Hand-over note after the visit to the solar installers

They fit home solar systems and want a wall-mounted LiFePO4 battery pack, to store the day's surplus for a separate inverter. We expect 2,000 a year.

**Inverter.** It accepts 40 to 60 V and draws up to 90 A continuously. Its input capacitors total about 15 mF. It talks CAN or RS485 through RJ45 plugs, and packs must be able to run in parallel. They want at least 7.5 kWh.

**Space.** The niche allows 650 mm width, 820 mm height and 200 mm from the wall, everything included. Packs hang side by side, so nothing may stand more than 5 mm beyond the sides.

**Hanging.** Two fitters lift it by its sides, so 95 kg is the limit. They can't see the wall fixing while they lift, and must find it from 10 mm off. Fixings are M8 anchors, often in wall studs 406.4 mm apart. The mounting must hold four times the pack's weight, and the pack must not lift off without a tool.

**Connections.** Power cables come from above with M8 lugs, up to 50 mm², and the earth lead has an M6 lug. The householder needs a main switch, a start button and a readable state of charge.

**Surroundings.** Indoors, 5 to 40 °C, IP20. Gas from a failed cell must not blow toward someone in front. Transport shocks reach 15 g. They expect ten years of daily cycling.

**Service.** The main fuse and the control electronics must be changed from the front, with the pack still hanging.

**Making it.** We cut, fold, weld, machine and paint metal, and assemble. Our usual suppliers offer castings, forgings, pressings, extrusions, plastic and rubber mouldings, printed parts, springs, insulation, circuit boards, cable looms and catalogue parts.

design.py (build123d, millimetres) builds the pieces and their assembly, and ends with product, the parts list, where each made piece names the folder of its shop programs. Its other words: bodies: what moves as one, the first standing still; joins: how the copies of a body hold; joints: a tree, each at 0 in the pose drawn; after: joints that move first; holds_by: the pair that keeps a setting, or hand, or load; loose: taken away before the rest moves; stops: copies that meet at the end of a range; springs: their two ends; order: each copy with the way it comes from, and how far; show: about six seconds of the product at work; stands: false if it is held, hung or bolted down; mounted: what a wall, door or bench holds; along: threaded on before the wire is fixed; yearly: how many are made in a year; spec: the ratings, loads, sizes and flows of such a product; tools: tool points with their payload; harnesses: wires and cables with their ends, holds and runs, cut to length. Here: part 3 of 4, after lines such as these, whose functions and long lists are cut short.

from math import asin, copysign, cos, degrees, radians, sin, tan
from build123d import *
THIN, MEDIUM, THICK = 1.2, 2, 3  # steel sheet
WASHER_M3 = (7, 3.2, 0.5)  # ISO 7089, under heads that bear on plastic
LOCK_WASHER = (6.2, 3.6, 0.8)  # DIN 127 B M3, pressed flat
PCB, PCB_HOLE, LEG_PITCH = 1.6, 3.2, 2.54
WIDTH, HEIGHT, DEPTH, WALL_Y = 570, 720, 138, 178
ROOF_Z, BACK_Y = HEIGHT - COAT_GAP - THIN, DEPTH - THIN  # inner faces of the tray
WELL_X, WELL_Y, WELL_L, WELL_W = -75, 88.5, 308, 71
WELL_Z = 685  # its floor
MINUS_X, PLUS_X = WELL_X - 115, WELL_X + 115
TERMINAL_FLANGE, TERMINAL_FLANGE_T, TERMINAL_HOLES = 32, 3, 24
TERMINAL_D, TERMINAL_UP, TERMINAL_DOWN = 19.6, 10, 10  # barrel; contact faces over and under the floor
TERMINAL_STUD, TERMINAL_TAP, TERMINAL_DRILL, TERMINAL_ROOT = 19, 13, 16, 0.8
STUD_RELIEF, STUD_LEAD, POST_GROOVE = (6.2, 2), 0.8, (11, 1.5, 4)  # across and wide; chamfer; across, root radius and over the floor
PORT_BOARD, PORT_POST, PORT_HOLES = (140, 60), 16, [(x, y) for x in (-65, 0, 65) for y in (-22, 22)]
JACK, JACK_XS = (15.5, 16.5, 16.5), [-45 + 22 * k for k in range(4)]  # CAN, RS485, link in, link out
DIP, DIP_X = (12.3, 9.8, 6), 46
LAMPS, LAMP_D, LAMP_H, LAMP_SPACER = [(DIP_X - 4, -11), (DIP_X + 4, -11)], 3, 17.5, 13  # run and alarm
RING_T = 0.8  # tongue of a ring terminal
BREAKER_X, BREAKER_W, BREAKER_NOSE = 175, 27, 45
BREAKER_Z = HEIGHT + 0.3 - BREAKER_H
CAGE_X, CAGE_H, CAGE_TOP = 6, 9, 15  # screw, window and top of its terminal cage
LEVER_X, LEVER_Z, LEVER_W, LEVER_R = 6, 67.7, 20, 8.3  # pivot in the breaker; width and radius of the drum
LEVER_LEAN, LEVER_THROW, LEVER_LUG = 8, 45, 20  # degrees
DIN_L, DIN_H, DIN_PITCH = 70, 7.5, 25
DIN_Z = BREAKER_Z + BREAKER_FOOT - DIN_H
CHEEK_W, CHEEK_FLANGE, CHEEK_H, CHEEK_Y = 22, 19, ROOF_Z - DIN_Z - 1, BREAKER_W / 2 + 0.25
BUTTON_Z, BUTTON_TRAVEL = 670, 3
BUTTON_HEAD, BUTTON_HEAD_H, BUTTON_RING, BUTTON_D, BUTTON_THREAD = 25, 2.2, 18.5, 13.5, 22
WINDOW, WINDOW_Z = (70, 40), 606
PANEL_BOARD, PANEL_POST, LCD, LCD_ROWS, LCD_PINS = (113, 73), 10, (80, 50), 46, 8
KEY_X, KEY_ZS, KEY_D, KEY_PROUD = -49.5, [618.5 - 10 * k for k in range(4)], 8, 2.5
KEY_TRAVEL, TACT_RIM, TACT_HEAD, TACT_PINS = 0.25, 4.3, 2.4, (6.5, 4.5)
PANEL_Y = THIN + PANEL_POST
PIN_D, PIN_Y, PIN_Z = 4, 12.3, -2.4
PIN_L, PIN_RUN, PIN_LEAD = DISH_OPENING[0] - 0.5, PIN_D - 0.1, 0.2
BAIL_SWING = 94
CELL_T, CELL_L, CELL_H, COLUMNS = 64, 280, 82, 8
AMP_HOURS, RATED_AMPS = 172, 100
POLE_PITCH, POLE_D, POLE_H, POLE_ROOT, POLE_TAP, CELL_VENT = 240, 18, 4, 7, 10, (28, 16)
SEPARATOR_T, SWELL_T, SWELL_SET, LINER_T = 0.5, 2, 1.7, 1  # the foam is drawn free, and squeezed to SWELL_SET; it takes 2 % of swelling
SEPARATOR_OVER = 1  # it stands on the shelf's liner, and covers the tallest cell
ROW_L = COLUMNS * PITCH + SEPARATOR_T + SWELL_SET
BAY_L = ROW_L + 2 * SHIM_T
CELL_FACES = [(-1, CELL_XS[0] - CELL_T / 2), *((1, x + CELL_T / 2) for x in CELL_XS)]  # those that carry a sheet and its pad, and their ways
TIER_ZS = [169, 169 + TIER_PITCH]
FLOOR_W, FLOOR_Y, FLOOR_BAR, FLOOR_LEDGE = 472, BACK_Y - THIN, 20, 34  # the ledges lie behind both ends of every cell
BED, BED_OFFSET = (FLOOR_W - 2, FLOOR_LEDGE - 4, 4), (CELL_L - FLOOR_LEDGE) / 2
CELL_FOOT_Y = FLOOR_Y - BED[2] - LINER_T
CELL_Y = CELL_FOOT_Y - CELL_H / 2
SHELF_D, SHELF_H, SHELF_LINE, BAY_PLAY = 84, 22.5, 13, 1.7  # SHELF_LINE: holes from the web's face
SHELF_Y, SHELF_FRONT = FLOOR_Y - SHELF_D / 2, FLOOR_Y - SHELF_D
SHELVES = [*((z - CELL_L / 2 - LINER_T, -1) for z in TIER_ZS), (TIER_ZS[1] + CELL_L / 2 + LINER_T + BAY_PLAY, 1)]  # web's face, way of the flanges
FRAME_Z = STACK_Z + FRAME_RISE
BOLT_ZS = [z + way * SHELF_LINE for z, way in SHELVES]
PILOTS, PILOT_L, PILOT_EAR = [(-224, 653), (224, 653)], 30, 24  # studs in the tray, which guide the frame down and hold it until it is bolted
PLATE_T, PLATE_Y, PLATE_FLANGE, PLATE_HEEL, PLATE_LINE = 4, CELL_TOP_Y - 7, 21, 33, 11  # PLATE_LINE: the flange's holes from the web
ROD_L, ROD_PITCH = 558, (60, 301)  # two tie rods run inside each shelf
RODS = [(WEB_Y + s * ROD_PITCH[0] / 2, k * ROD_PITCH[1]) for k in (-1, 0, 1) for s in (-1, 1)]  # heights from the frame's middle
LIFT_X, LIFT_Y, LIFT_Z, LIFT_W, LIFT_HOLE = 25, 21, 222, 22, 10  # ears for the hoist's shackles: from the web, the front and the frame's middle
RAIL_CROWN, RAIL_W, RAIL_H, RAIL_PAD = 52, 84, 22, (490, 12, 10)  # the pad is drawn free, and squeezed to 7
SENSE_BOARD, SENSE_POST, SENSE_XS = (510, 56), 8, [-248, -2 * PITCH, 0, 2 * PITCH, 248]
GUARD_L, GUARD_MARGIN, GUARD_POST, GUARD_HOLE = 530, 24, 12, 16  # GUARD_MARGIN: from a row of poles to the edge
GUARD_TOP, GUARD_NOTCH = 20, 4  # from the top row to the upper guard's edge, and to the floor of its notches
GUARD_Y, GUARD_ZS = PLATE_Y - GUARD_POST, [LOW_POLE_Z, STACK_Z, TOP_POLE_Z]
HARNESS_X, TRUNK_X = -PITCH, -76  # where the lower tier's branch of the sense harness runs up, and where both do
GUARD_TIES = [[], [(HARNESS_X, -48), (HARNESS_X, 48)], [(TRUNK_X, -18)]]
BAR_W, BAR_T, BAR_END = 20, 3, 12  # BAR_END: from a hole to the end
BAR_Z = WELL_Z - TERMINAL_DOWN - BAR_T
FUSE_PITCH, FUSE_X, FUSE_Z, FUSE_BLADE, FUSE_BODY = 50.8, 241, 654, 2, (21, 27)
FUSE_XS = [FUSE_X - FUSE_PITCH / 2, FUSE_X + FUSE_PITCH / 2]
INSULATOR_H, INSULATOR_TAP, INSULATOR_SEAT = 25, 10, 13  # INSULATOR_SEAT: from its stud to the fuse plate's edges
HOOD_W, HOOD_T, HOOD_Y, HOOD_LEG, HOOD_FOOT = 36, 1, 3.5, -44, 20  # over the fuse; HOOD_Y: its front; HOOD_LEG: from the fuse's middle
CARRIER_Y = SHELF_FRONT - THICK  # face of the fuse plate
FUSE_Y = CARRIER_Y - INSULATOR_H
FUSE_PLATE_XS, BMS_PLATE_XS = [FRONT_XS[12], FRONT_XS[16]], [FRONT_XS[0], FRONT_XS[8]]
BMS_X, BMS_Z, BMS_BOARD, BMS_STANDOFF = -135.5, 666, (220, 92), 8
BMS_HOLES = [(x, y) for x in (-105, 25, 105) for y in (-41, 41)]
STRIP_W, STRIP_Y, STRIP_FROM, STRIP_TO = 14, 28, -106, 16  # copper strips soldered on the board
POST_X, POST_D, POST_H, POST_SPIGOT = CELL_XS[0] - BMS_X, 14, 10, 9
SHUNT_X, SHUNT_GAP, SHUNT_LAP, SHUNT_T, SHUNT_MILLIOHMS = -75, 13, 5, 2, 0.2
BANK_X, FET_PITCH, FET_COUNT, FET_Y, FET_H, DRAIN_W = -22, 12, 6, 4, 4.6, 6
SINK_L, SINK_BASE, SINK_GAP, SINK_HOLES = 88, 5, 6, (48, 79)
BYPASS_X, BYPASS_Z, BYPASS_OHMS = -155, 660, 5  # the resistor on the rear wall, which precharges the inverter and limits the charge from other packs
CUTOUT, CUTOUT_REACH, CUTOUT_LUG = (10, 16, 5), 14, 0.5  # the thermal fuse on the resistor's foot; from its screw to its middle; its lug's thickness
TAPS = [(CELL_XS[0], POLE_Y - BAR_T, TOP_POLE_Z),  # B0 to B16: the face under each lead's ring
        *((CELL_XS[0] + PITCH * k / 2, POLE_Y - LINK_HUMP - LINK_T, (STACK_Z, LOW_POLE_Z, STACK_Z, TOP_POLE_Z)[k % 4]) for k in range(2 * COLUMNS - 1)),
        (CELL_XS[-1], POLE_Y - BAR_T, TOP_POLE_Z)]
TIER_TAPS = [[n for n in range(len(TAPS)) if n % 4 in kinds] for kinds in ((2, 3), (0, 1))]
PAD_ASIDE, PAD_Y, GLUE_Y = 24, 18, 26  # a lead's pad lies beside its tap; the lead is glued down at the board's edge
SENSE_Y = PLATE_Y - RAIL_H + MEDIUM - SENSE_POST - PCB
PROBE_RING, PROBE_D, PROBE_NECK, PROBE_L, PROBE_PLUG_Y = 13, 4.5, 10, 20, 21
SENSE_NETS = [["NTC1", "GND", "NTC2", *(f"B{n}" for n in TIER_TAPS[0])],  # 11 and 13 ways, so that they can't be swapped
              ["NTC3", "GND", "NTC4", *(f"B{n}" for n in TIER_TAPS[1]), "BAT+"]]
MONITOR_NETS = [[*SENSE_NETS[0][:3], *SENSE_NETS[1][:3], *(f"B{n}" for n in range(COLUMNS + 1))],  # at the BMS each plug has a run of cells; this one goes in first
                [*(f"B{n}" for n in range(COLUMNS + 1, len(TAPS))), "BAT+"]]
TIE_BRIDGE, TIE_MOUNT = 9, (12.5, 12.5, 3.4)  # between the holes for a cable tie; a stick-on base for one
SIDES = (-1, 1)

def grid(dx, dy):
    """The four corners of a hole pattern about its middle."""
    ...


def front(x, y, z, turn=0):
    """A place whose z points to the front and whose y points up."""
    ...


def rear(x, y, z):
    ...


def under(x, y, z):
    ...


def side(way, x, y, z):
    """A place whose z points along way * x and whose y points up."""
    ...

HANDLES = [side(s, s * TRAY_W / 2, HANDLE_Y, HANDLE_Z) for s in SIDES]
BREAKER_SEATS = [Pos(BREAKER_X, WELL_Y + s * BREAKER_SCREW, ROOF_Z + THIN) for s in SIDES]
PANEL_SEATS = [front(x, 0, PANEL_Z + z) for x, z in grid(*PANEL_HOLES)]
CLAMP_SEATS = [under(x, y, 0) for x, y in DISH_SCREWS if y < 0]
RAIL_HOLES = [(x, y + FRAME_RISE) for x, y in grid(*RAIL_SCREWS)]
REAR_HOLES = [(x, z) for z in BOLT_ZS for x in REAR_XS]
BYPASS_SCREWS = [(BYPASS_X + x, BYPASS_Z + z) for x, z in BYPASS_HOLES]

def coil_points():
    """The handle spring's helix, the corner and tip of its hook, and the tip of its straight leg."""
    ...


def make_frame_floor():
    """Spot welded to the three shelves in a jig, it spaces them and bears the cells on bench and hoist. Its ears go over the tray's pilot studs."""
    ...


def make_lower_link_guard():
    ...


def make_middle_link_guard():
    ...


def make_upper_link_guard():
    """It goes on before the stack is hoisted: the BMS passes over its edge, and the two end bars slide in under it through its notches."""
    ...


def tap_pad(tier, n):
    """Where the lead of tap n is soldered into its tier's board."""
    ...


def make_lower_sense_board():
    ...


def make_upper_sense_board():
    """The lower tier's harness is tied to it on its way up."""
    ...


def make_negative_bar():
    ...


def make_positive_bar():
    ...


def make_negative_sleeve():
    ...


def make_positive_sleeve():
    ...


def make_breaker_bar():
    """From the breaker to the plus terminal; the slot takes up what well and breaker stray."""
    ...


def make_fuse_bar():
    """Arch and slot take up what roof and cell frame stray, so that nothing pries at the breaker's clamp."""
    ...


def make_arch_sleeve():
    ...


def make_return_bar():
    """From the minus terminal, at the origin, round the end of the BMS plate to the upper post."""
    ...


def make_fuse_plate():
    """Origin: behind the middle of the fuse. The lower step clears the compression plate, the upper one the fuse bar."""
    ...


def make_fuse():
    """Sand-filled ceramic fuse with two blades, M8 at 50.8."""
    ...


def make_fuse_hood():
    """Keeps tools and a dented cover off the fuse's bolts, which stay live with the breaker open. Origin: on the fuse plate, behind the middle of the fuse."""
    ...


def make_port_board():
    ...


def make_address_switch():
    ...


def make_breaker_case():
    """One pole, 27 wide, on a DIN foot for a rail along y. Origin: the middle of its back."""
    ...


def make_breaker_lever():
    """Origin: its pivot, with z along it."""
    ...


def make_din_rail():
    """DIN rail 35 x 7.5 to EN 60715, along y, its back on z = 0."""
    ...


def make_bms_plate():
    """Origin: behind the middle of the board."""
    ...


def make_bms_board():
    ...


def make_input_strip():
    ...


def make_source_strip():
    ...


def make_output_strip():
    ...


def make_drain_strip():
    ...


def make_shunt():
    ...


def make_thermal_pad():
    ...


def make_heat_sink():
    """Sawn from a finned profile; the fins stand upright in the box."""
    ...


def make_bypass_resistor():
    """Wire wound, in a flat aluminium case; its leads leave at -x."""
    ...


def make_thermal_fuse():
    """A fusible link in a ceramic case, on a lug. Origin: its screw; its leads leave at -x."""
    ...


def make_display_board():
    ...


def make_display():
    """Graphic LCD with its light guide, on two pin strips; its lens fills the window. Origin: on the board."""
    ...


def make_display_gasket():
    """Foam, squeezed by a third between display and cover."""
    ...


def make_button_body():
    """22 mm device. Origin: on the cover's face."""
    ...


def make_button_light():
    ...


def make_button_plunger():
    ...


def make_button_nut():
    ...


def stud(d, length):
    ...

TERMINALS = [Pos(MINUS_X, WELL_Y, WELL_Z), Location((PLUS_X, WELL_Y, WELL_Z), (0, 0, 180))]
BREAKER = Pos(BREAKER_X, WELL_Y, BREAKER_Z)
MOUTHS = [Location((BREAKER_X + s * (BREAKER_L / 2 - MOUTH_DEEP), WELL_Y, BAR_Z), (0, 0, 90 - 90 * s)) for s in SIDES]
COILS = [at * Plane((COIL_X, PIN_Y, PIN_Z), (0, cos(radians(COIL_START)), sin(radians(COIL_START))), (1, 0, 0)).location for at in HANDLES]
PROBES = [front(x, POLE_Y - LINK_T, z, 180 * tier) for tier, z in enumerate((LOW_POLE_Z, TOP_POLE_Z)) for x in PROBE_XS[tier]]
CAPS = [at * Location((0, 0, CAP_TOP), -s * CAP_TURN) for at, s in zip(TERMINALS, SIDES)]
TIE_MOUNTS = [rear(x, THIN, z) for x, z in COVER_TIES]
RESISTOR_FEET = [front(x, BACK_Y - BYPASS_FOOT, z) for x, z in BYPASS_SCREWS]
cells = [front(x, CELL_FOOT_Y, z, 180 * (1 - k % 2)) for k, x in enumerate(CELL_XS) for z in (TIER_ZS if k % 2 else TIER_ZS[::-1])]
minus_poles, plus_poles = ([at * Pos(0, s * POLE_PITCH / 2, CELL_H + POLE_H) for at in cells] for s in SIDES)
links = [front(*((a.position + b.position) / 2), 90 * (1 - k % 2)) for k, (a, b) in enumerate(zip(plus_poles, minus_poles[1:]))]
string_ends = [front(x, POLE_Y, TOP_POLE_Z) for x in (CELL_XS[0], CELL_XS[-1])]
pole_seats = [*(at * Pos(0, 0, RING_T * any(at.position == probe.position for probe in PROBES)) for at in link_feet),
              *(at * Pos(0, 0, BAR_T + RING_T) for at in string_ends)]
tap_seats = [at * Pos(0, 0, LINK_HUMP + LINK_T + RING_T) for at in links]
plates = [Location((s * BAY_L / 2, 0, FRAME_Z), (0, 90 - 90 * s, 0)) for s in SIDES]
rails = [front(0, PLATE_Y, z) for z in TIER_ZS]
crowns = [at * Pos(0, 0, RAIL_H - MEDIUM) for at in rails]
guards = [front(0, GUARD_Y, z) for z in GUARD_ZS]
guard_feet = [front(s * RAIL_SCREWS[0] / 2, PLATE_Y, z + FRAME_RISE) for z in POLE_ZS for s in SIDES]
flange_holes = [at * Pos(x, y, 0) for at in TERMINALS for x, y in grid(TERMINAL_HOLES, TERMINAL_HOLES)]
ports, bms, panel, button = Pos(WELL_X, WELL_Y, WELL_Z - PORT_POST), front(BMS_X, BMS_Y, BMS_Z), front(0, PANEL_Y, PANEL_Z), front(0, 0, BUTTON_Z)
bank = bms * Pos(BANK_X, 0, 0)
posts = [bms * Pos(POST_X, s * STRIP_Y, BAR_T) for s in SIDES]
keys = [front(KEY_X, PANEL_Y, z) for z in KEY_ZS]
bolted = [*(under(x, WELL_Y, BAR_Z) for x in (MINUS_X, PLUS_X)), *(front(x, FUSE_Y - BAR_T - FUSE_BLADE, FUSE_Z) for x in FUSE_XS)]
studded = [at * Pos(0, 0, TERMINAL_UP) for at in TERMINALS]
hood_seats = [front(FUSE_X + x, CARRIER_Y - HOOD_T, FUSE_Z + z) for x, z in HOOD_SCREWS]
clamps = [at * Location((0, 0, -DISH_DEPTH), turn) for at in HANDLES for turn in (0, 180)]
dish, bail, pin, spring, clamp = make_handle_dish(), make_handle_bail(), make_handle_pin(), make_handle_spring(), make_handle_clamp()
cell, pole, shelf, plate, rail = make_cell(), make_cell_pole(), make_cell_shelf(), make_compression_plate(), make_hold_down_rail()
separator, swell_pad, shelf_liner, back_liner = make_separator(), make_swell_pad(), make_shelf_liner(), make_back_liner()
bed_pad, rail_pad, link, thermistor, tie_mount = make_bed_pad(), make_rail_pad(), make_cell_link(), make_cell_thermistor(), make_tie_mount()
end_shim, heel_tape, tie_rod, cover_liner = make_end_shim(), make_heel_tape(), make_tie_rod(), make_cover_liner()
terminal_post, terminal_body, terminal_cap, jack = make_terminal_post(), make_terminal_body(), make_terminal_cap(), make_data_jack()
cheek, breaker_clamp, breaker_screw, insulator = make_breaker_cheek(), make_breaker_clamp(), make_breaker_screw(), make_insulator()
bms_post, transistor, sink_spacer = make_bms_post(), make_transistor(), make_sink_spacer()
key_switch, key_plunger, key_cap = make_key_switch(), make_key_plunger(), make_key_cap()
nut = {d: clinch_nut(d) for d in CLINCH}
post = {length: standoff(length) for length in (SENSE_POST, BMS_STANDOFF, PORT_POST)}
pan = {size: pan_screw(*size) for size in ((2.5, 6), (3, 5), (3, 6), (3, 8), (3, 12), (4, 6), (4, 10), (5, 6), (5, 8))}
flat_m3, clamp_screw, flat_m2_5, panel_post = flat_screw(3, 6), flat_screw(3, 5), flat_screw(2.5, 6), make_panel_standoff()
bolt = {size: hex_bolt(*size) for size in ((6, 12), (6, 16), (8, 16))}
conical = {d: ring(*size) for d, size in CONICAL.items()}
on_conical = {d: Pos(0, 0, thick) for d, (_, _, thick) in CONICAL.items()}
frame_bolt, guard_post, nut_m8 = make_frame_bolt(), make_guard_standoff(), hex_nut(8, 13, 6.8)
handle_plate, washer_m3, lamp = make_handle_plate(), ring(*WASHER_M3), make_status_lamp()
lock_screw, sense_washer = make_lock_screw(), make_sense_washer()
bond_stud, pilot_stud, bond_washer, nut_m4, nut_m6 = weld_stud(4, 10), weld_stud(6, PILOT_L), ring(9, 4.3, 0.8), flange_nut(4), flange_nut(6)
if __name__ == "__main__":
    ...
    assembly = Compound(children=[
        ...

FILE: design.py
        *[at * under(0, 0, -THIN) * handle_plate for at in HANDLES],  # Handle plate
        *[at * dish for at in HANDLES],  # Handle dish
        *[at * Pos(0, PIN_Y, PIN_Z) * bail for at in HANDLES],  # Handle bail
        *[at * side(1, PIN_L / 2, PIN_Y, PIN_Z) * pin for at in HANDLES],  # Handle pin
        *[at * spring for at in COILS],  # Handle spring
        *[at * clamp for at in clamps],  # Handle clamp
        *[at * seat * clamp_screw for at in clamps for seat in CLAMP_SEATS],  # Clamp screw

        front(0, BACK_Y, 0) * make_frame_floor(),  # Frame floor-1
        *[Location((0, SHELF_Y, z), (0, 90 - 90 * way, 0)) * shelf for z, way in SHELVES],  # Cell shelf
        *[front(x, FLOOR_Y - MEDIUM, z) * nut[6] for x, z in REAR_HOLES],  # Rear nut
        *[rear(x, SHELF_FRONT + MEDIUM, BOLT_ZS[2]) * nut[5] for x in BMS_PLATE_XS + FUSE_PLATE_XS],  # Front nut
        *[at * plate for at in plates],  # Compression plate
        *[at * heel_tape for at in plates],  # Heel tape
        *[side(1, 0, y, FRAME_Z + z) * tie_rod for y, z in RODS],  # Tie rod
        *[side(s, s * (BAY_L / 2 + PLATE_T), y, FRAME_Z + z) * nut_m6 for s in SIDES for y, z in RODS],  # Rod nut
        *[at * cell for at in cells],  # Cell
        *[at * pole for at in minus_poles],  # Minus pole
        *[at * pole for at in plus_poles],  # Plus pole
        *[side(s, s * ROW_L / 2, CELL_Y, z) * end_shim for s in SIDES for z in TIER_ZS],  # End shim
        *[side(s, x, CELL_Y, z + SEPARATOR_OVER / 2) * separator for s, x in CELL_FACES for z in TIER_ZS],  # Separator
        *[side(s, x + s * SEPARATOR_T, CELL_Y, z) * swell_pad for s, x in CELL_FACES for z in TIER_ZS],  # Swell pad
        *[Pos(0, CELL_Y, z + dz) * shelf_liner for z in TIER_ZS for dz in (-CELL_L / 2 - LINER_T, CELL_L / 2 + BAY_PLAY)],  # Shelf liner
        *[rear(0, CELL_FOOT_Y, z) * back_liner for z in TIER_ZS],  # Back liner
        *[front(0, FLOOR_Y, z + s * BED_OFFSET) * bed_pad for z in TIER_ZS for s in SIDES],  # Bed pad
        *[at * rail for at in rails],  # Hold-down rail
        *[at * under(0, s * (RAIL_W - RAIL_PAD[1] - 1) / 2, 0) * rail_pad for at in rails for s in SIDES],  # Rail pad
        *[at * Pos(x, y, MEDIUM) * pan[5, 6] for at in rails for x, y in RAIL_HOLES],  # Hold-down screw
        *[at * link for at in links],  # Cell link
        *[at * thermistor for at in PROBES],  # Cell thermistor
        *[at * conical[6] for at in pole_seats],  # Pole washer
        *[at * on_conical[6] * bolt[6, 12] for at in pole_seats],  # Pole bolt
        *[at * sense_washer for at in tap_seats],  # Sense washer
        *[at * Pos(0, 0, LOCK_WASHER[2]) * pan[3, 5] for at in tap_seats],  # Sense screw
        *[at * Pos(x, 0, 0) * post[SENSE_POST] for at in crowns for x in SENSE_XS],  # Sense standoff
        crowns[0] * Pos(0, 0, SENSE_POST) * make_lower_sense_board(),  # Lower sense board-1
        crowns[1] * Pos(0, 0, SENSE_POST) * make_upper_sense_board(),  # Upper sense board-1
        *[at * Pos(x, 0, SENSE_POST + PCB) * pan[3, 6] for at in crowns for x in SENSE_XS],  # Board screw
        *[at * guard_post for at in guard_feet],  # Guard standoff
        guards[0] * make_lower_link_guard(),  # Lower link guard-1
        guards[1] * make_middle_link_guard(),  # Middle link guard-1
        guards[2] * make_upper_link_guard(),  # Upper link guard-1
        *[at * Pos(0, 0, GUARD_POST + LINER_T) * pan[3, 6] for at in guard_feet],  # Guard screw

        *[at * terminal_post for at in TERMINALS],  # Terminal post
        TERMINALS[0] * terminal_body,  # Black terminal body-1
        TERMINALS[1] * terminal_body,  # Red terminal body-1
        CAPS[0] * terminal_cap,  # Black terminal cap-1
        CAPS[1] * terminal_cap,  # Red terminal cap-1
        *[at * under(0, 0, -THIN) * nut[3] for at in flange_holes],  # Well nut
        *[at * Pos(0, 0, TERMINAL_FLANGE_T) * washer_m3 for at in flange_holes],  # Terminal washer
        *[at * Pos(0, 0, TERMINAL_FLANGE_T + WASHER_M3[2]) * pan[3, 8] for at in flange_holes],  # Terminal screw
        *[at * conical[8] for at in bolted + studded],  # Conical washer
        *[at * on_conical[8] * bolt[8, 16] for at in bolted],  # Power bolt
        *[at * on_conical[8] * nut_m8 for at in studded],  # Terminal nut
        *[ports * under(x, y, PORT_POST) * post[PORT_POST] for x, y in PORT_HOLES],  # Port standoff
        ports * Pos(0, 0, -PCB) * make_port_board(),  # Port board-1
        *[ports * Pos(x, 0, 0) * jack for x in JACK_XS],  # Data jack
        ports * Pos(DIP_X, 0, 0) * make_address_switch(),  # Address switch-1
        ports * Pos(LAMPS[0]) * lamp,  # Run lamp-1
        ports * Pos(LAMPS[1]) * lamp,  # Alarm lamp-1
        *[ports * under(x, y, -PCB) * pan[3, 6] for x, y in PORT_HOLES],  # Board screw

        BREAKER * make_breaker_case(),  # Breaker case-1
        BREAKER * front(LEVER_X, 0, LEVER_Z, -LEVER_LEAN) * make_breaker_lever(),  # Breaker lever-1
        *[at * breaker_clamp for at in MOUTHS],  # Breaker clamp
        *[at * Pos(CAGE_X, 0, BAR_T) * breaker_screw for at in MOUTHS],  # Breaker screw
        Pos(BREAKER_X, WELL_Y, DIN_Z) * make_din_rail(),  # DIN rail-1
        *[Location((BREAKER_X, WELL_Y, ROOF_Z), (0, 0, turn)) * front(0, -CHEEK_Y, -CHEEK_H / 2) * cheek for turn in (0, 180)],  # Breaker cheek
        *[at * under(0, 0, -2 * THIN) * nut[3] for at in BREAKER_SEATS],  # Cheek top nut
        *[Pos(BREAKER_X, WELL_Y + s * DIN_PITCH, DIN_Z + 1 + THIN) * nut[4] for s in SIDES],  # Cheek foot nut
        *[under(BREAKER_X, WELL_Y + s * DIN_PITCH, DIN_Z) * pan[4, 6] for s in SIDES],  # Rail screw

        string_ends[0] * make_negative_bar(),  # Negative bar-1
        string_ends[0] * make_negative_sleeve(),  # Negative sleeve-1
        string_ends[1] * make_positive_bar(),  # Positive bar-1
        string_ends[1] * make_positive_sleeve(),  # Positive sleeve-1
        MOUTHS[0] * make_breaker_bar(),  # Breaker bar-1
        MOUTHS[1] * make_fuse_bar(),  # Fuse bar-1
        MOUTHS[1] * make_arch_sleeve(),  # Arch sleeve-1
        Pos(MINUS_X, WELL_Y, BAR_Z) * make_return_bar(),  # Return bar-1
        front(FUSE_X, SHELF_FRONT, FUSE_Z) * make_fuse_plate(),  # Fuse plate-1
        *[front(x, SHELF_FRONT, FUSE_Z) * stud(8, 12) for x in FUSE_XS],  # Insulator stud
        *[front(x, CARRIER_Y, FUSE_Z) * insulator for x in FUSE_XS],  # Insulator
        front(FUSE_X, FUSE_Y - BAR_T, FUSE_Z) * make_fuse(),  # Fuse-1
        Pos(FUSE_X, CARRIER_Y, FUSE_Z) * make_fuse_hood(),  # Fuse hood-1
        *[at * under(0, 0, -HOOD_T - THICK) * nut[3] for at in hood_seats],  # Hood nut
        *[at * washer_m3 for at in hood_seats],  # Hood washer
        *[at * Pos(0, 0, WASHER_M3[2]) * pan[3, 8] for at in hood_seats],  # Hood screw
        *[front(x, SHELF_FRONT - MEDIUM, BOLT_ZS[2]) * pan[5, 8] for x in BMS_PLATE_XS],  # Plate screw
        *[front(x, CARRIER_Y, BOLT_ZS[2]) * pan[5, 8] for x in FUSE_PLATE_XS],  # Plate screw

        front(BMS_X, SHELF_FRONT, BMS_Z) * make_bms_plate(),  # BMS plate-1
        *[front(BMS_X + x, SHELF_FRONT, BMS_Z + z) * post[BMS_STANDOFF] for x, z in BMS_HOLES],  # BMS standoff
        bms * Pos(0, 0, -PCB) * make_bms_board(),  # BMS board-1
        *[bms * Pos(x, y, 0) * pan[3, 6] for x, y in BMS_HOLES],  # Board screw
        bms * Pos(0, -STRIP_Y, 0) * make_input_strip(),  # Input strip-1
        bms * Pos(0, -STRIP_Y, 0) * make_source_strip(),  # Source strip-1
        bms * Pos(0, STRIP_Y, 0) * make_output_strip(),  # Output strip-1
        bank * make_drain_strip(),  # Drain strip-1
        bms * Pos(SHUNT_X, -STRIP_Y, BAR_T) * make_shunt(),  # Shunt-1
        *[at * bms_post for at in posts],  # BMS post
        *[at * Pos(0, 0, POST_H + BAR_T) * conical[6] for at in posts],  # Post washer
        *[at * Pos(0, 0, POST_H + BAR_T) * on_conical[6] * bolt[6, 16] for at in posts],  # Post bolt
        *[bank * Rot(0, 0, turn) * at * transistor for turn in (180, 0) for at in Pos(0, FET_Y, 0) * GridLocations(FET_PITCH, 0, FET_COUNT, 1)],  # Transistor
        bank * under(0, 0, SINK_GAP) * make_thermal_pad(),  # Thermal pad-1
        bank * Pos(0, 0, SINK_GAP) * make_heat_sink(),  # Heat sink-1
        *[bank * Pos(x, y, 0) * sink_spacer for x, y in grid(*SINK_HOLES)],  # Sink spacer
        *[bank * under(x, y, -PCB) * pan[3, 12] for x, y in grid(*SINK_HOLES)],  # Sink screw
        front(BYPASS_X, BACK_Y, BYPASS_Z) * make_bypass_resistor(),  # Bypass resistor-1
        *[rear(x, DEPTH, z) * pan[4, 10] for x, z in BYPASS_SCREWS],  # Resistor screw
        RESISTOR_FEET[0] * make_thermal_fuse(),  # Thermal fuse-1
        *[at * Pos(0, 0, lug) * nut_m4 for at, lug in zip(RESISTOR_FEET, (CUTOUT_LUG, 0))],  # Resistor nut

        *[at * flat_m2_5 for at in PANEL_SEATS],  # Panel front screw
        *[at * Pos(0, 0, -PANEL_Y) * panel_post for at in PANEL_SEATS],  # Panel standoff
        *[at * under(0, 0, -PANEL_Y - PCB) * pan[2.5, 6] for at in PANEL_SEATS],  # Panel rear screw

        panel * Pos(0, 0, -PCB) * make_display_board(),  # Display board-1
        front(0, PANEL_Y, WINDOW_Z) * make_display(),  # Display-1
        rear(0, THIN, WINDOW_Z) * make_display_gasket(),  # Display gasket-1
        *[at * key_switch for at in keys],  # Key switch
        *[at * key_plunger for at in keys],  # Key plunger
        *[at * Pos(0, 0, TACT_RIM) * key_cap for at in keys],  # Key cap
        button * make_button_body(),  # Button body-1
        button * Pos(0, 0, BUTTON_HEAD_H - 1) * make_button_light(),  # Button light-1
        button * make_button_plunger(),  # Button plunger-1
        button * under(0, 0, -THIN) * make_button_nut(),  # Button nut-1
        *[at * tie_mount for at in TIE_MOUNTS],  # Tie mount
    ])


# ---------------------------------------------------------------- product
def some(piece, first, last=None):
    """The names of the copies 1 to first, or first to last."""
    return [f"{piece}-{k}" for k in (range(first, last + 1) if last else range(1, first + 1))]


def made(material, finish, *names, **more):
    return {name: {"folder": name.lower().replace(" ", "_").replace("-", "_"), "material": material, "finish": finish, **more} for name in names}


def bought(what, *names, **more):
    return {name: {"bought": what, **more} for name in names}


def thread(male, d, start, end):
    """Between two points, or between two heights on the z axis."""
    start, end = (list(p) if isinstance(p, tuple) else [0, 0, p] for p in (start, end))
    return {"male": male, "d": d, "pitch": {2.5: 0.45, 3: 0.5, 4: 0.7, 6: 1, 8: 1.25, 22: 1}[d], "from": start, "to": end}


def joined(how, host, *copies):
    return [[copy, host, how] for copy in copies]


def put(way, travel, *copies):
    return {"put": list(copies), "from": list(way), "travel": travel}


def group(name, first, *steps):
    return {"group": name, "steps": [{"put": first if isinstance(first, list) else [first]}, *steps]}


LEFT, RIGHT, FRONT, REAR, BELOW, ABOVE = (-1, 0, 0), (1, 0, 0), (0, -1, 0), (0, 1, 0), (0, 0, -1), (0, 0, 1)
BLACK = "#1a1a1b paint"
LIPS = [("End lip-1", some("Lip nut", 1, 4), BELOW), ("End lip-2", some("Lip nut", 5, 8), ABOVE),
        ("Side lip-1", some("Lip nut", 9, 13), RIGHT), ("Side lip-2", some("Lip nut", 14, 18), LEFT)]
HANDLE_SIDES = [(1, "left handle", LEFT, RIGHT, FRONT), (2, "right handle", RIGHT, LEFT, REAR)]  # copy, joint, out, in, the pin's way in
POLARITIES = [(1, "Black", MINUS_X), (2, "Red", PLUS_X)]
KEYS = range(1, len(KEY_ZS) + 1)
PORT_PARTS = [*some("Data jack", len(JACK_XS)), "Address switch-1", "Run lamp-1", "Alarm lamp-1"]
SLEEVES = {"Negative bar-1": "Negative sleeve-1", "Positive bar-1": "Positive sleeve-1", "Fuse bar-1": "Arch sleeve-1"}
SENSE_BOARDS = ["Lower sense board-1", "Upper sense board-1"]
GUARDS = ["Lower link guard-1", "Middle link guard-1", "Upper link guard-1"]
GUARD_HOLDS = [(guard, x, GUARD_Y - LINER_T, z + up) for guard, z, ties in zip(GUARDS, GUARD_ZS, GUARD_TIES) for x, up in ties]


def power_joint(way, k, fastener):
    return [put(way, 18, f"Conical washer-{k}"), put(way, 18, fastener)]


def sleeved(bar):
    """The sleeve is drawn over its bar, and shrunk."""
    return group(f"sleeved {bar}", bar, {"put": [SLEEVES[bar]], "in_place": "threaded"})


def nutted_shelf(k, *more):
    return group(f"shelf {k}", f"Cell shelf-{k}", put(FRONT, 3, *some("Rear nut", 6 * k - 5, 6 * k)), *more)


def past_flange(*copies):
    """Lowered into the frame, and pushed to the left."""
    return {"put": list(copies), "path": [[LIFT_X + 2 * PLATE_T, 0, 0], [0, -130, 0]]}


def under_guard(bar):
    """In through the upper guard's notch, down behind it and onto the pole."""
    return {"put": [f"@sleeved {bar}"], "path": [[0, -8, 0], [0, 0, BAR_END + GUARD_NOTCH + 1], [0, -40, 0]]}


def column_steps(k):
    """Sheets and pads, then the two cells that follow them."""
    steps = [past_flange(*some(piece, 2 * k + 1, 2 * k + 2)) for piece in (("Separator", "Swell pad") if k else ("Swell pad", "Separator"))]
    return steps + [past_flange(f"Cell-{n}", f"Minus pole-{n}", f"Plus pole-{n}") for n in (2 * k + 1, 2 * k + 2) if k < COLUMNS]


def handle_steps(k, name, out, inward, along):
    return [group(f"{name} bail", f"Handle bail-{k}", {"put": [f"Handle spring-{k}"], "path": [[8 * v for v in along], [30 * v for v in out]]}),
            group(f"{name} unit", f"Handle dish-{k}", put(out, 30, f"@{name} bail"), put(along, 100, f"Handle pin-{k}")),
            put(out, 30, f"@{name} unit"), put(inward, 30, *some("Handle clamp", 2 * k - 1, 2 * k)), put(inward, 20, *some("Clamp screw", 4 * k - 3, 4 * k))]


COLOURS = ["brown", "orange", "yellow", "green", "blue", "violet", "grey", "white", "pink"]


def plug(board, ref):
    return {"board": board, "ref": ref}


def wire(net, start, end, size, amps, k):
    colour = "black" if net in ("GND", "B0") else "red" if "+" in net else COLOURS[k % len(COLOURS)]
    return [net, start, end, f"{size} {colour}", amps.get(net, 0.05)]


def pin_to_pin(first, second, nets, size, amps):
    """The wires between two plugs of one pin order; amps: for the nets that carry more than a signal."""
    return [wire(net, f"{first}.{k}", f"{second}.{k}", size, amps, k) for k, net in enumerate(nets, 1)]


def tap_lead(tier, n):
    """From its pad on the sense board to a ring under a sense screw or an end pole's bolt. It lies ahead of its fuse, so it is sleeved, and glued down beside its solder."""
    (x, up), tap = tap_pad(tier, n), Vector(TAPS[n])
    bar = {0: "Negative bar-1", 2 * COLUMNS: "Positive bar-1"}.get(n)
    aside, away, angle = copysign(1, x - tap.X), copysign(1, up), radians(60 if n % 2 else 20)  # on an upright link it leaves past the pole's bolt
    glue = Vector(x, SENSE_Y - 1.8, TIER_ZS[tier] + away * GLUE_Y)
    return {"name": f"Tap lead {n}", "after": bar or "Board screw-1",
            "ends": {"pad": {**plug(SENSE_BOARDS[tier], f"J{TIER_TAPS[tier].index(n) + 2}"), "out": [0, -0.3, away]},
                     "ring": {"on": bar or f"Cell link-{n}", "by": "ring M6" if bar else "ring M3", "at": tap,
                              "out": [aside * sin(angle), 0, -away * cos(angle)], "row": FRONT}},
            "holds": {"glue": {"by": "glue", "on": SENSE_BOARDS[tier], "at": glue, "along": [0, 0, away]}},
            "runs": [["pad", 7, "glue"], {"via": ["glue", 5 * round((tap - glue).length / 5), [x, tap.Y, tap.Z - away * (60 if n % 2 else 30)], "ring"], "cover": "sleeve"}],
            "wires": [[f"TAP{n}", "pad.1", "ring.1", f"AWG22 {'red' if n else 'black'} silicone", 0.15]]}


def probe_lead(k):
    """The two leads that a thermistor comes with, plugged into its tier's board."""
    tier, column = divmod(k, 2)
    return {"name": f"Thermistor lead {k + 1}", "after": "Board screw-1",
            "ends": {"tier": plug(SENSE_BOARDS[tier], f"J{21 + column}"),
                     "probe": {"on": f"Cell thermistor-{k + 1}", "by": "lead", "at": (PROBES[k] * Pos(0, PROBE_L, (PROBE_D + RING_T) / 2)).position,
                               "out": (ABOVE, BELOW)[tier], "row": RIGHT, "pitch": 1.2}},
            "runs": [["tier", 85, "probe"]],
            "wires": pin_to_pin("tier", "probe", [f"NTC{k + 1}", "GND"], "AWG26", {})}


def tied(k, across):
    """A bundle of this size, upright on tie mount k."""
    return {"tie": f"Tie mount-{k}", "at": (TIE_MOUNTS[k - 1] * Pos(0, 0, TIE_MOUNT[2] + across / 2 + 0.2)).position, "along": ABOVE}


def laced(host, x, face_y, z):
    """The sense harness, tied through the holes in a guard or board."""
    return {"tie": host, "at": [x, face_y - (3.5 if x == TRUNK_X else 2.6), z], "along": ABOVE}


def sense_harness():
    """Each tier has every other pair of taps; the harness sorts them into the BMS's two plugs."""
    pins = [(net, f"{end}.{k}") for end, nets in zip(("first", "second"), MONITOR_NETS) for k, net in enumerate(nets, 1)]
    starts = [(net, f"{end}.{k}", k) for end, nets in zip(("lower", "upper"), SENSE_NETS) for k, net in enumerate(nets, 1)]
    ways = [["lower", 82, "guard1", 97, "guard2", 110, "board", 78, "join"], ["upper", 80, "join"], ["join", 28, "guard3", 19, "fork"],
            ["fork", 52, "first"], ["fork", 48, "second"]]
    return {"name": "Sense harness", "after": "Pole bolt-32",
            "ends": {"lower": plug(SENSE_BOARDS[0], "J1"), "upper": plug(SENSE_BOARDS[1], "J1"),
                     "first": plug("BMS board-1", "J1"), "second": plug("BMS board-1", "J2")},
            "holds": {"board": laced(SENSE_BOARDS[1], HARNESS_X, SENSE_Y, TIER_ZS[1]),
                      "join": {"at": [TRUNK_X, 21, 550], "along": ABOVE}, "fork": {"at": [TRUNK_X, 23, 596], "along": ABOVE},
                      **{f"guard{k}": laced(*hold) for k, hold in enumerate(GUARD_HOLDS, 1)}},
            "runs": [{"via": way, "cover": "tape"} for way in ways],
            "wires": [wire(net, start, end, "AWG26", {"BAT+": 0.1}, k) for (net, start, k), (_, end) in zip(sorted(starts), sorted(pins))]}


product = {
    "name": "Wall-mounted LiFePO4 battery 51.2 V",
    "yearly": 2000,
    "pieces": {
        **made("steel DC01", BLACK, "Tray", "Cover", "End lip", "Side lip", "Terminal well", "Frame floor"),
        **made("steel DC01", "zinc steel", "Handle clamp", "Breaker cheek", "Fuse plate", "BMS plate"),
        **made("mild steel S235", BLACK, "Cell shelf", "Handle plate", "Hanger", "Wall bracket", "Wall spacer"),
        **made("structural steel S355", BLACK, "Compression plate", "Hold-down rail"),
        **made("stainless steel 17-4PH", "stainless steel", "Handle dish", "Handle bail"),
        **made("stainless steel 420", "stainless steel", "Handle pin"),
        **made("stainless spring steel 301", "stainless steel", "Handle spring"),
        **made("G10 laminate", "#d6c64a plastic", "Separator", "End shim", "Shelf liner", "Back liner", "Lower link guard", "Middle link guard", "Upper link guard"),
        **made("PC V0", "clear", "Fuse hood", "Cover liner"),
        **made("foam", "black foam", "Swell pad", "Bed pad", "Rail pad", "Display gasket"),  # flame-retardant closed-cell EVA
        **made("copper ETP", "tin", "Cell link", "Input strip", "Source strip", "Output strip", "Drain strip", "BMS post"),
        **made("copper ETP", "#e8731a epoxy", "Breaker bar", "Return bar"),  # tinned; epoxy between the joints
        **made("laminated busbar copper", "tin", "Negative bar", "Positive bar", "Fuse bar"),
        **made("copper CuCr1Zr", "tin", "Terminal post", threads=[thread(True, 8, TERMINAL_UP + STUD_RELIEF[1], TERMINAL_UP + TERMINAL_STUD),
                                                                  thread(False, 8, -TERMINAL_DOWN, TERMINAL_TAP - TERMINAL_DOWN)]),
        **made("manganin copper alloy", "copper", "Shunt"),
        **made("aluminium 6063-T6", "aluminium", "Heat sink"),
        **made("silicone", "grey rubber", "Thermal pad"),  # soft ceramic-filled gap pad, 3 W/m K
        **made("FR4", "green", "BMS board", "Lower sense board", "Upper sense board", "Port board", "Display board"),
        **made("ABS", "#e4e4e4 plastic", "Key cap"),
        **made("PA6-GF30 V0", "#3a3a3c plastic", "Black terminal body", folder="terminal_body"),
        **made("PA6-GF30 V0", "#d8281e plastic", "Red terminal body", folder="terminal_body"),
        **made("TPE", "#3a3a3c plastic", "Black terminal cap", folder="terminal_cap"),
        **made("TPE", "#d8281e plastic", "Red terminal cap", folder="terminal_cap"),

        **bought(CELL := f"prismatic LiFePO4 cell 3.2 V {AMP_HOURS} Ah, 280 x 64 x 82", "Cell", material="aluminium case, blue film", finish="blue plastic", grams=3186),
        **bought(CELL, "Minus pole", "Plus pole", material="aluminium", finish="aluminium", grams=7, threads=[thread(False, 6, 0, -POLE_TAP)]),
        # The breaker is of the unpolarised kind, since the current runs both ways; the fuse too must break the cells' 5 kA
        **bought(MCB := "DC circuit breaker 1-pole C125, 125 A 250 V 10 kA, 27 wide, hexagon socket terminals", "Breaker case", material="PA6-GF30 V0", finish="#ececec plastic", grams=120),
        **bought(MCB, "Breaker lever", material="PA6-GF30 V0", finish="#1c8be0 plastic", grams=6),
        **bought(MCB, "Breaker clamp", material="copper", finish="tin", grams=14, threads=[thread(False, 8, (CAGE_X, 0, CAGE_TOP), (CAGE_X, 0, CAGE_H))]),
        **bought(MCB, "Breaker screw", material="steel", finish="zinc steel", grams=5, threads=[thread(True, 8, CAGE_TOP, 0)]),
        **bought("DIN rail 35 x 7.5, slotted, 70 long", "DIN rail", material="galvanised steel DX51D", finish="zinc steel", grams=23),
        **bought("battery fuse 150 A 150 V DC 20 kA, sand-filled ceramic, M8 at 50.8", "Fuse", material="copper", finish="tin", grams=40),
        **bought("busbar insulator 25 high M8", "Insulator", material="BMC with brass inserts", finish="red plastic", grams=22,
                 threads=[thread(False, 8, 0, INSULATOR_TAP), thread(False, 8, INSULATOR_H, INSULATOR_H - INSULATOR_TAP)]),
        **bought("MOSFET 100 V 2 milliohm, TO-263, 0.6 W", "Transistor", material="epoxy", finish="black plastic", grams=1.5),
        **bought(f"aluminium-clad resistor {BYPASS_OHMS} ohm 60 W, 100 x 30 x 13, with leads", "Bypass resistor", material="aluminium", finish="aluminium", grams=75),
        **bought("thermal fuse 125 C, 15 A 125 V DC, ceramic case on a lug M4, with leads", "Thermal fuse", material="ceramic", finish="white ceramic", grams=3),
        **bought("heat-shrink sleeve 20/10, flame-retardant polyolefin, 600 V 125 C", "Negative sleeve", "Positive sleeve", "Arch sleeve",
                 material="polyolefin", finish="#e8731a plastic", flexible=True),
        **bought("self-adhesive insulating tape 15 x 0.2, flame-retardant polyester", "Heel tape", material="PET", finish="yellow plastic", flexible=True),
        **bought("NTC thermistor 10k B3435, potted in a ring lug M6, with leads", "Cell thermistor", material="copper", finish="tin", grams=1.5),
        **bought("self-adhesive cable tie mount 12.5 x 12.5, nylon", "Tie mount", material="pa6", finish="natural white nylon", grams=0.3),
        **bought("RJ45 jack 8P8C, upright", "Data jack", material="PBT-GF30 V0", finish="black plastic", grams=3),
        **bought("DIP switch 4-way", "Address switch", material="PBT-GF30 V0", finish="red plastic", grams=0.8),
        **bought("LED 3 mm green, 2 V 10 mA, on a spacer 13 high", "Run lamp", material="epoxy", finish="green plastic", grams=0.25),
        **bought("LED 3 mm red, 2 V 10 mA, on a spacer 13 high", "Alarm lamp", material="epoxy", finish="red plastic", grams=0.25),
        **bought("graphic LCD 128 x 64 with ST7565 and backlight, 80 x 50, 3.3 V 0.2 W", "Display", material="glass and acrylic light guide", finish="#16305f plastic", grams=42),
        **bought(TACT := "tactile switch 6 x 6 x 7.3, through-hole, square head, 1.6 N", "Key switch", material="pa6", finish="black plastic", grams=0.25),
        **bought(TACT, "Key plunger", material="pom", finish="grey plastic", grams=0.055),
        **bought(PUSH := "panel push button 22 mm, momentary, 5 A, wide light ring 12 V", "Button body", material="stainless steel 304", finish="stainless steel",
                 grams=28.8, threads=[thread(True, 22, 0, -16)]),
        **bought(PUSH, "Button plunger", material="stainless steel 304", finish="stainless steel", grams=4.8),
        **bought(PUSH, "Button light", material="PC", finish="#96eb96 plastic", grams=0.2),
        **bought(PUSH, "Button nut", material="nickel brass", finish="nickel", grams=5, threads=[thread(False, 22, 0, 3)]),

        # Clamp screws, lock screws and the frame's bolts and nuts go on with medium thread locker; 4 N m on the rod nuts gives 3 kN a rod
        **bought("countersunk screw DIN 965 M3 x 6", "Case screw", material="steel", finish="blackened steel", grams=0.4, threads=[thread(True, 3, -1.3, -6)]),
        **bought("countersunk screw DIN 965 M3 x 5", "Clamp screw", material="steel", finish="blackened steel", grams=0.34, threads=[thread(True, 3, -1.3, -5)]),
        **bought("countersunk screw DIN 965 M2.5 x 6", "Panel front screw", material="stainless steel 304", finish="stainless steel", grams=0.25,
                 threads=[thread(True, 2.5, -1.1, -6)]),
        **bought("hex flange bolt M6 x 12, class 8.8, zinc plated, DIN 6921", "Rear bolt",
                 material="steel, class 8.8", finish="zinc steel", grams=7.5, threads=[thread(True, 6, -2, -12)]),
        **bought(f"threaded rod M6 x {ROD_L}, class 8.8, zinc plated, DIN 976", "Tie rod",
                 material="steel, class 8.8", finish="zinc steel", grams=99, threads=[thread(True, 6, -ROD_L / 2, ROD_L / 2)]),
        **bought("weld stud M4 x 10, ISO 13918 PT, steel 4.8, copper plated", "Bond stud", material="mild steel S235", finish="copper plated steel", grams=0.88,
                 threads=[thread(True, 4, 2, 10)]),
        **bought("weld stud M6 x 16, ISO 13918 PT, steel 4.8, copper plated", "Earth stud", material="mild steel S235", finish="copper plated steel", grams=2.99,
                 threads=[thread(True, 6, 2, 16)]),
        **bought("weld stud M6 x 30, ISO 13918 PT, steel 4.8, copper plated", "Pilot stud", material="mild steel S235", finish="copper plated steel", grams=5.5,
                 threads=[thread(True, 6, 2, PILOT_L)]),
        **bought("serrated flange nut M6, class 8, zinc plated, DIN 6923", "Earth nut", "Pilot nut", "Rod nut", material="steel, class 8", finish="zinc steel", grams=3.8,
                 threads=[thread(False, 6, 0, 6)]),
        **bought("serrated flange nut M4, class 8, zinc plated", "Bond nut", "Resistor nut", material="steel, class 8", finish="zinc steel", grams=1.46,
                 threads=[thread(False, 4, 0, 4.6)]),
        **bought("hexagon standoff M2.5 x 10, female-female, 5 across flats, brass", "Panel standoff", material="brass", finish="brass", grams=1.52,
                 threads=[thread(False, 2.5, 0, PANEL_POST)]),
        **bought("male-female hexagon standoff M3 x 12 + 6, 5.5 across flats, nylon", "Guard standoff", material="pa6", finish="natural white nylon", grams=0.35,
                 threads=[thread(True, 3, -0.75, -6), thread(False, 3, GUARD_POST, GUARD_POST - 6)]),
        **bought("round spacer M3 x 6, bore 3.2, outside 6, nylon", "Sink spacer", material="pa6", finish="natural white nylon", grams=0.138),
        **bought("spring lock washer M3, DIN 127 B, 3.1 x 6.2 x 0.8", "Sense washer", material="spring steel", finish="zinc steel", grams=0.114),
        **bought("conical spring washer M8, DIN 6796, 8.4 x 18 x 2", "Conical washer", material="spring steel", finish="zinc steel", grams=3.1),
        **bought("conical spring washer M6, DIN 6796, 6.4 x 14 x 1.5", "Pole washer", "Post washer", material="spring steel", finish="zinc steel", grams=1.43),
        **bought("CLINCH M3", "Lip nut", "Well nut", "Cheek top nut", "Hood nut"), **bought("CLINCH M4", "Cheek foot nut"), **bought("CLINCH M5", "Front nut"),
        **bought("CLINCH M6", "Rear nut", "Bracket nut"), **bought("STUD M8x12", "Insulator stud"),
        **bought("STANDOFF M3x8", "Sense standoff", "BMS standoff"), **bought("STANDOFF M3x16", "Port standoff"),
        **bought("ISO7045 M2.5x6", "Panel rear screw"), **bought("ISO7045 M3x5", "Sense screw"), **bought("ISO7045 M3x6", "Board screw", "Guard screw"),
        **bought("ISO7045 M3x8", "Terminal screw", "Hood screw"), **bought("ISO7045 M3x12", "Sink screw"), **bought("ISO7045 M4x6", "Rail screw"),
        **bought("ISO7045 M5x8", "Plate screw"), **bought("ISO7045 M5x6", "Hold-down screw"), **bought("ISO7045 M4x10", "Resistor screw"),
        **bought("ISO4017 M8x16", "Power bolt"),
        **bought("ISO4017 M6x12", "Pole bolt"), **bought("ISO4017 M6x16", "Post bolt"), **bought("ISO4032 M8", "Terminal nut"),
        **bought("ISO7089 M3", "Terminal washer", "Hood washer"), **bought("ISO7089 M4", "Bond washer"), **bought("ISO7089 M8", "Earth washer"),
        **bought("ISO4762 M6x8", "Lock screw"), **bought("FOOT 20x3", "Wall foot"),
    },
    "bodies": {
        "box": ["Tray-1"],
        "breaker": ["Breaker lever-1"],
        "power button": ["Button plunger-1"],
        **{f"key {k}": [f"Key plunger-{k}", f"Key cap-{k}"] for k in KEYS},
        **{name: [f"Handle bail-{k}"] for k, name, *_ in HANDLE_SIDES},
        **{f"{colour.lower()} cap": [f"{colour} terminal cap-1"] for _, colour, _ in POLARITIES},
    },
    "joins": [
        *joined("weld", "Tray-1", *(lip_name for lip_name, *_ in LIPS), *some("Handle plate", 2)),  # spot welds
        *joined("weld", "Tray-1", "Terminal well-1"),  # TIG along the opening's edge, ground flush
        *joined("weld", "Terminal well-1", "Bond stud-1", "Earth stud-1"), *joined("weld", "Cover-1", "Bond stud-2"),  # capacitor discharge
        *joined("weld", "Tray-1", *some("Pilot stud", 2)),
        *joined("weld", "Frame floor-1", *some("Cell shelf", 3)),  # spot welds
        *(join for lip_name, nuts, _ in LIPS for join in joined("press", lip_name, *nuts)),
        *joined("press", "Terminal well-1", *some("Well nut", 8), *some("Port standoff", 6)),
        *joined("press", "Wall bracket-1", *some("Bracket nut", 2)),
        *(join for k in (1, 2, 3) for join in joined("press", f"Cell shelf-{k}", *some("Rear nut", 6 * k - 5, 6 * k))),
        *joined("press", "Cell shelf-3", *some("Front nut", 4)),
        *joined("press", "Fuse plate-1", *some("Insulator stud", 2), *some("Hood nut", 2)),
        *joined("press", "BMS plate-1", *some("BMS standoff", 6)),
        *(join for k in (1, 2) for join in (
            *joined("press", f"Breaker cheek-{k}", f"Cheek top nut-{k}", f"Cheek foot nut-{k}"),
            *joined("press", f"Hold-down rail-{k}", *some("Sense standoff", 5 * k - 4, 5 * k)),
            *joined("glue", f"Hold-down rail-{k}", *some("Rail pad", 2 * k - 1, 2 * k)),  # pads, sheets, liners and feet are self-adhesive
            *joined("glue", f"Wall spacer-{k}", f"Wall foot-{k}"),
            *joined("glue", f"Cell shelf-{k}", f"Shelf liner-{2 * k - 1}"),
            *joined("glue", f"Cell shelf-{k + 1}", f"Shelf liner-{2 * k}"))),
        *joined("glue", "Compression plate-1", "Heel tape-1", *some("End shim", 2)), *joined("glue", "Compression plate-2", "Heel tape-2", *some("End shim", 3, 4)),
        *([pad, shim, "glue"] for pad, shim in zip(some("Swell pad", 2) + some("Swell pad", 17, 18), some("End shim", 4))),
        *([pad, sheet, "glue"] for pad, sheet in zip(some("Swell pad", 18), some("Separator", 18))),
        *joined("glue", "Frame floor-1", *some("Bed pad", 4)),
        *(join for k in (1, 2) for join in joined("glue", f"Back liner-{k}", *some("Bed pad", 2 * k - 1, 2 * k))),
        *joined("glue", "Cover-1", "Display gasket-1", *some("Tie mount", 2), *some("Cover liner", 2)),
        *joined("glue", "Heat sink-1", "Thermal pad-1"),  # it clings by its own tack until it is squeezed
        *([f"{colour} terminal body-1", f"Terminal post-{k}", "overmould"] for k, colour, _ in POLARITIES),
        ["Button light-1", "Button body-1", "press"],
        ["Hanger-1", "Wall bracket-1", "rests"],  # the lock screws only bar lifting it off
        *joined("solder", "BMS board-1", "Input strip-1", "Source strip-1", "Output strip-1", "Drain strip-1", *some("Transistor", 2 * FET_COUNT)),
        *joined("solder", "Input strip-1", "BMS post-1", "Shunt-1"), *joined("solder", "Source strip-1", "Shunt-1"), *joined("solder", "Output strip-1", "BMS post-2"),
        *joined("solder", "Port board-1", *PORT_PARTS),
        *joined("solder", "Display board-1", *some("Key switch", 4), "Display-1"),
        *([f"Key cap-{k}", f"Key plunger-{k}", "press"] for k in KEYS),
    ],
    "joints": [
        {"name": "breaker", "type": "hinge", "on": "box", "moves": "breaker", "at": [BREAKER_X + LEVER_X, WELL_Y, BREAKER_Z + LEVER_Z], "axis": FRONT,
         "range": [0, LEVER_THROW], "holds_by": ["Breaker lever-1", "Breaker case-1"]},  # 0 is on
        {"name": "power button", "type": "slide", "on": "box", "moves": "power button", "at": [0, 0, BUTTON_Z], "axis": REAR, "range": [0, BUTTON_TRAVEL]},
        *({"name": f"key {k}", "type": "slide", "on": "box", "moves": f"key {k}", "at": [KEY_X, PANEL_Y - TACT_RIM, z], "axis": REAR, "range": [0, KEY_TRAVEL]}
          for k, z in zip(KEYS, KEY_ZS)),
        *({"name": name, "type": "hinge", "on": "box", "moves": name, "at": (HANDLES[k - 1] * Pos(0, PIN_Y, PIN_Z)).position, "axis": [-v for v in along],
           "range": [0, BAIL_SWING]} for k, name, _, _, along in HANDLE_SIDES),
        *({"name": f"{colour.lower()} cap", "type": "slide", "on": "box", "moves": f"{colour.lower()} cap", "at": [x, WELL_Y, WELL_Z + TERMINAL_UP], "axis": ABOVE,
           "range": [0, 40], "loose": True} for _, colour, x in POLARITIES),
    ],
    "stops": [
        *({"joint": "breaker", "at": at, "between": ["Breaker lever-1", "Breaker case-1"]} for at in (0, LEVER_THROW)),
        *({"joint": name, "at": at, "between": [f"Handle bail-{k}", f"Handle dish-{k}"]} for k, name, *_ in HANDLE_SIDES for at in (0, BAIL_SWING)),
    ],
    "springs": [{"copy": f"Handle spring-{k}", "from": ["box", (COILS[k - 1] * Pos(coil_points()[3])).position],
                 "to": [name, (COILS[k - 1] * Pos(coil_points()[2])).position]} for k, name, *_ in HANDLE_SIDES],
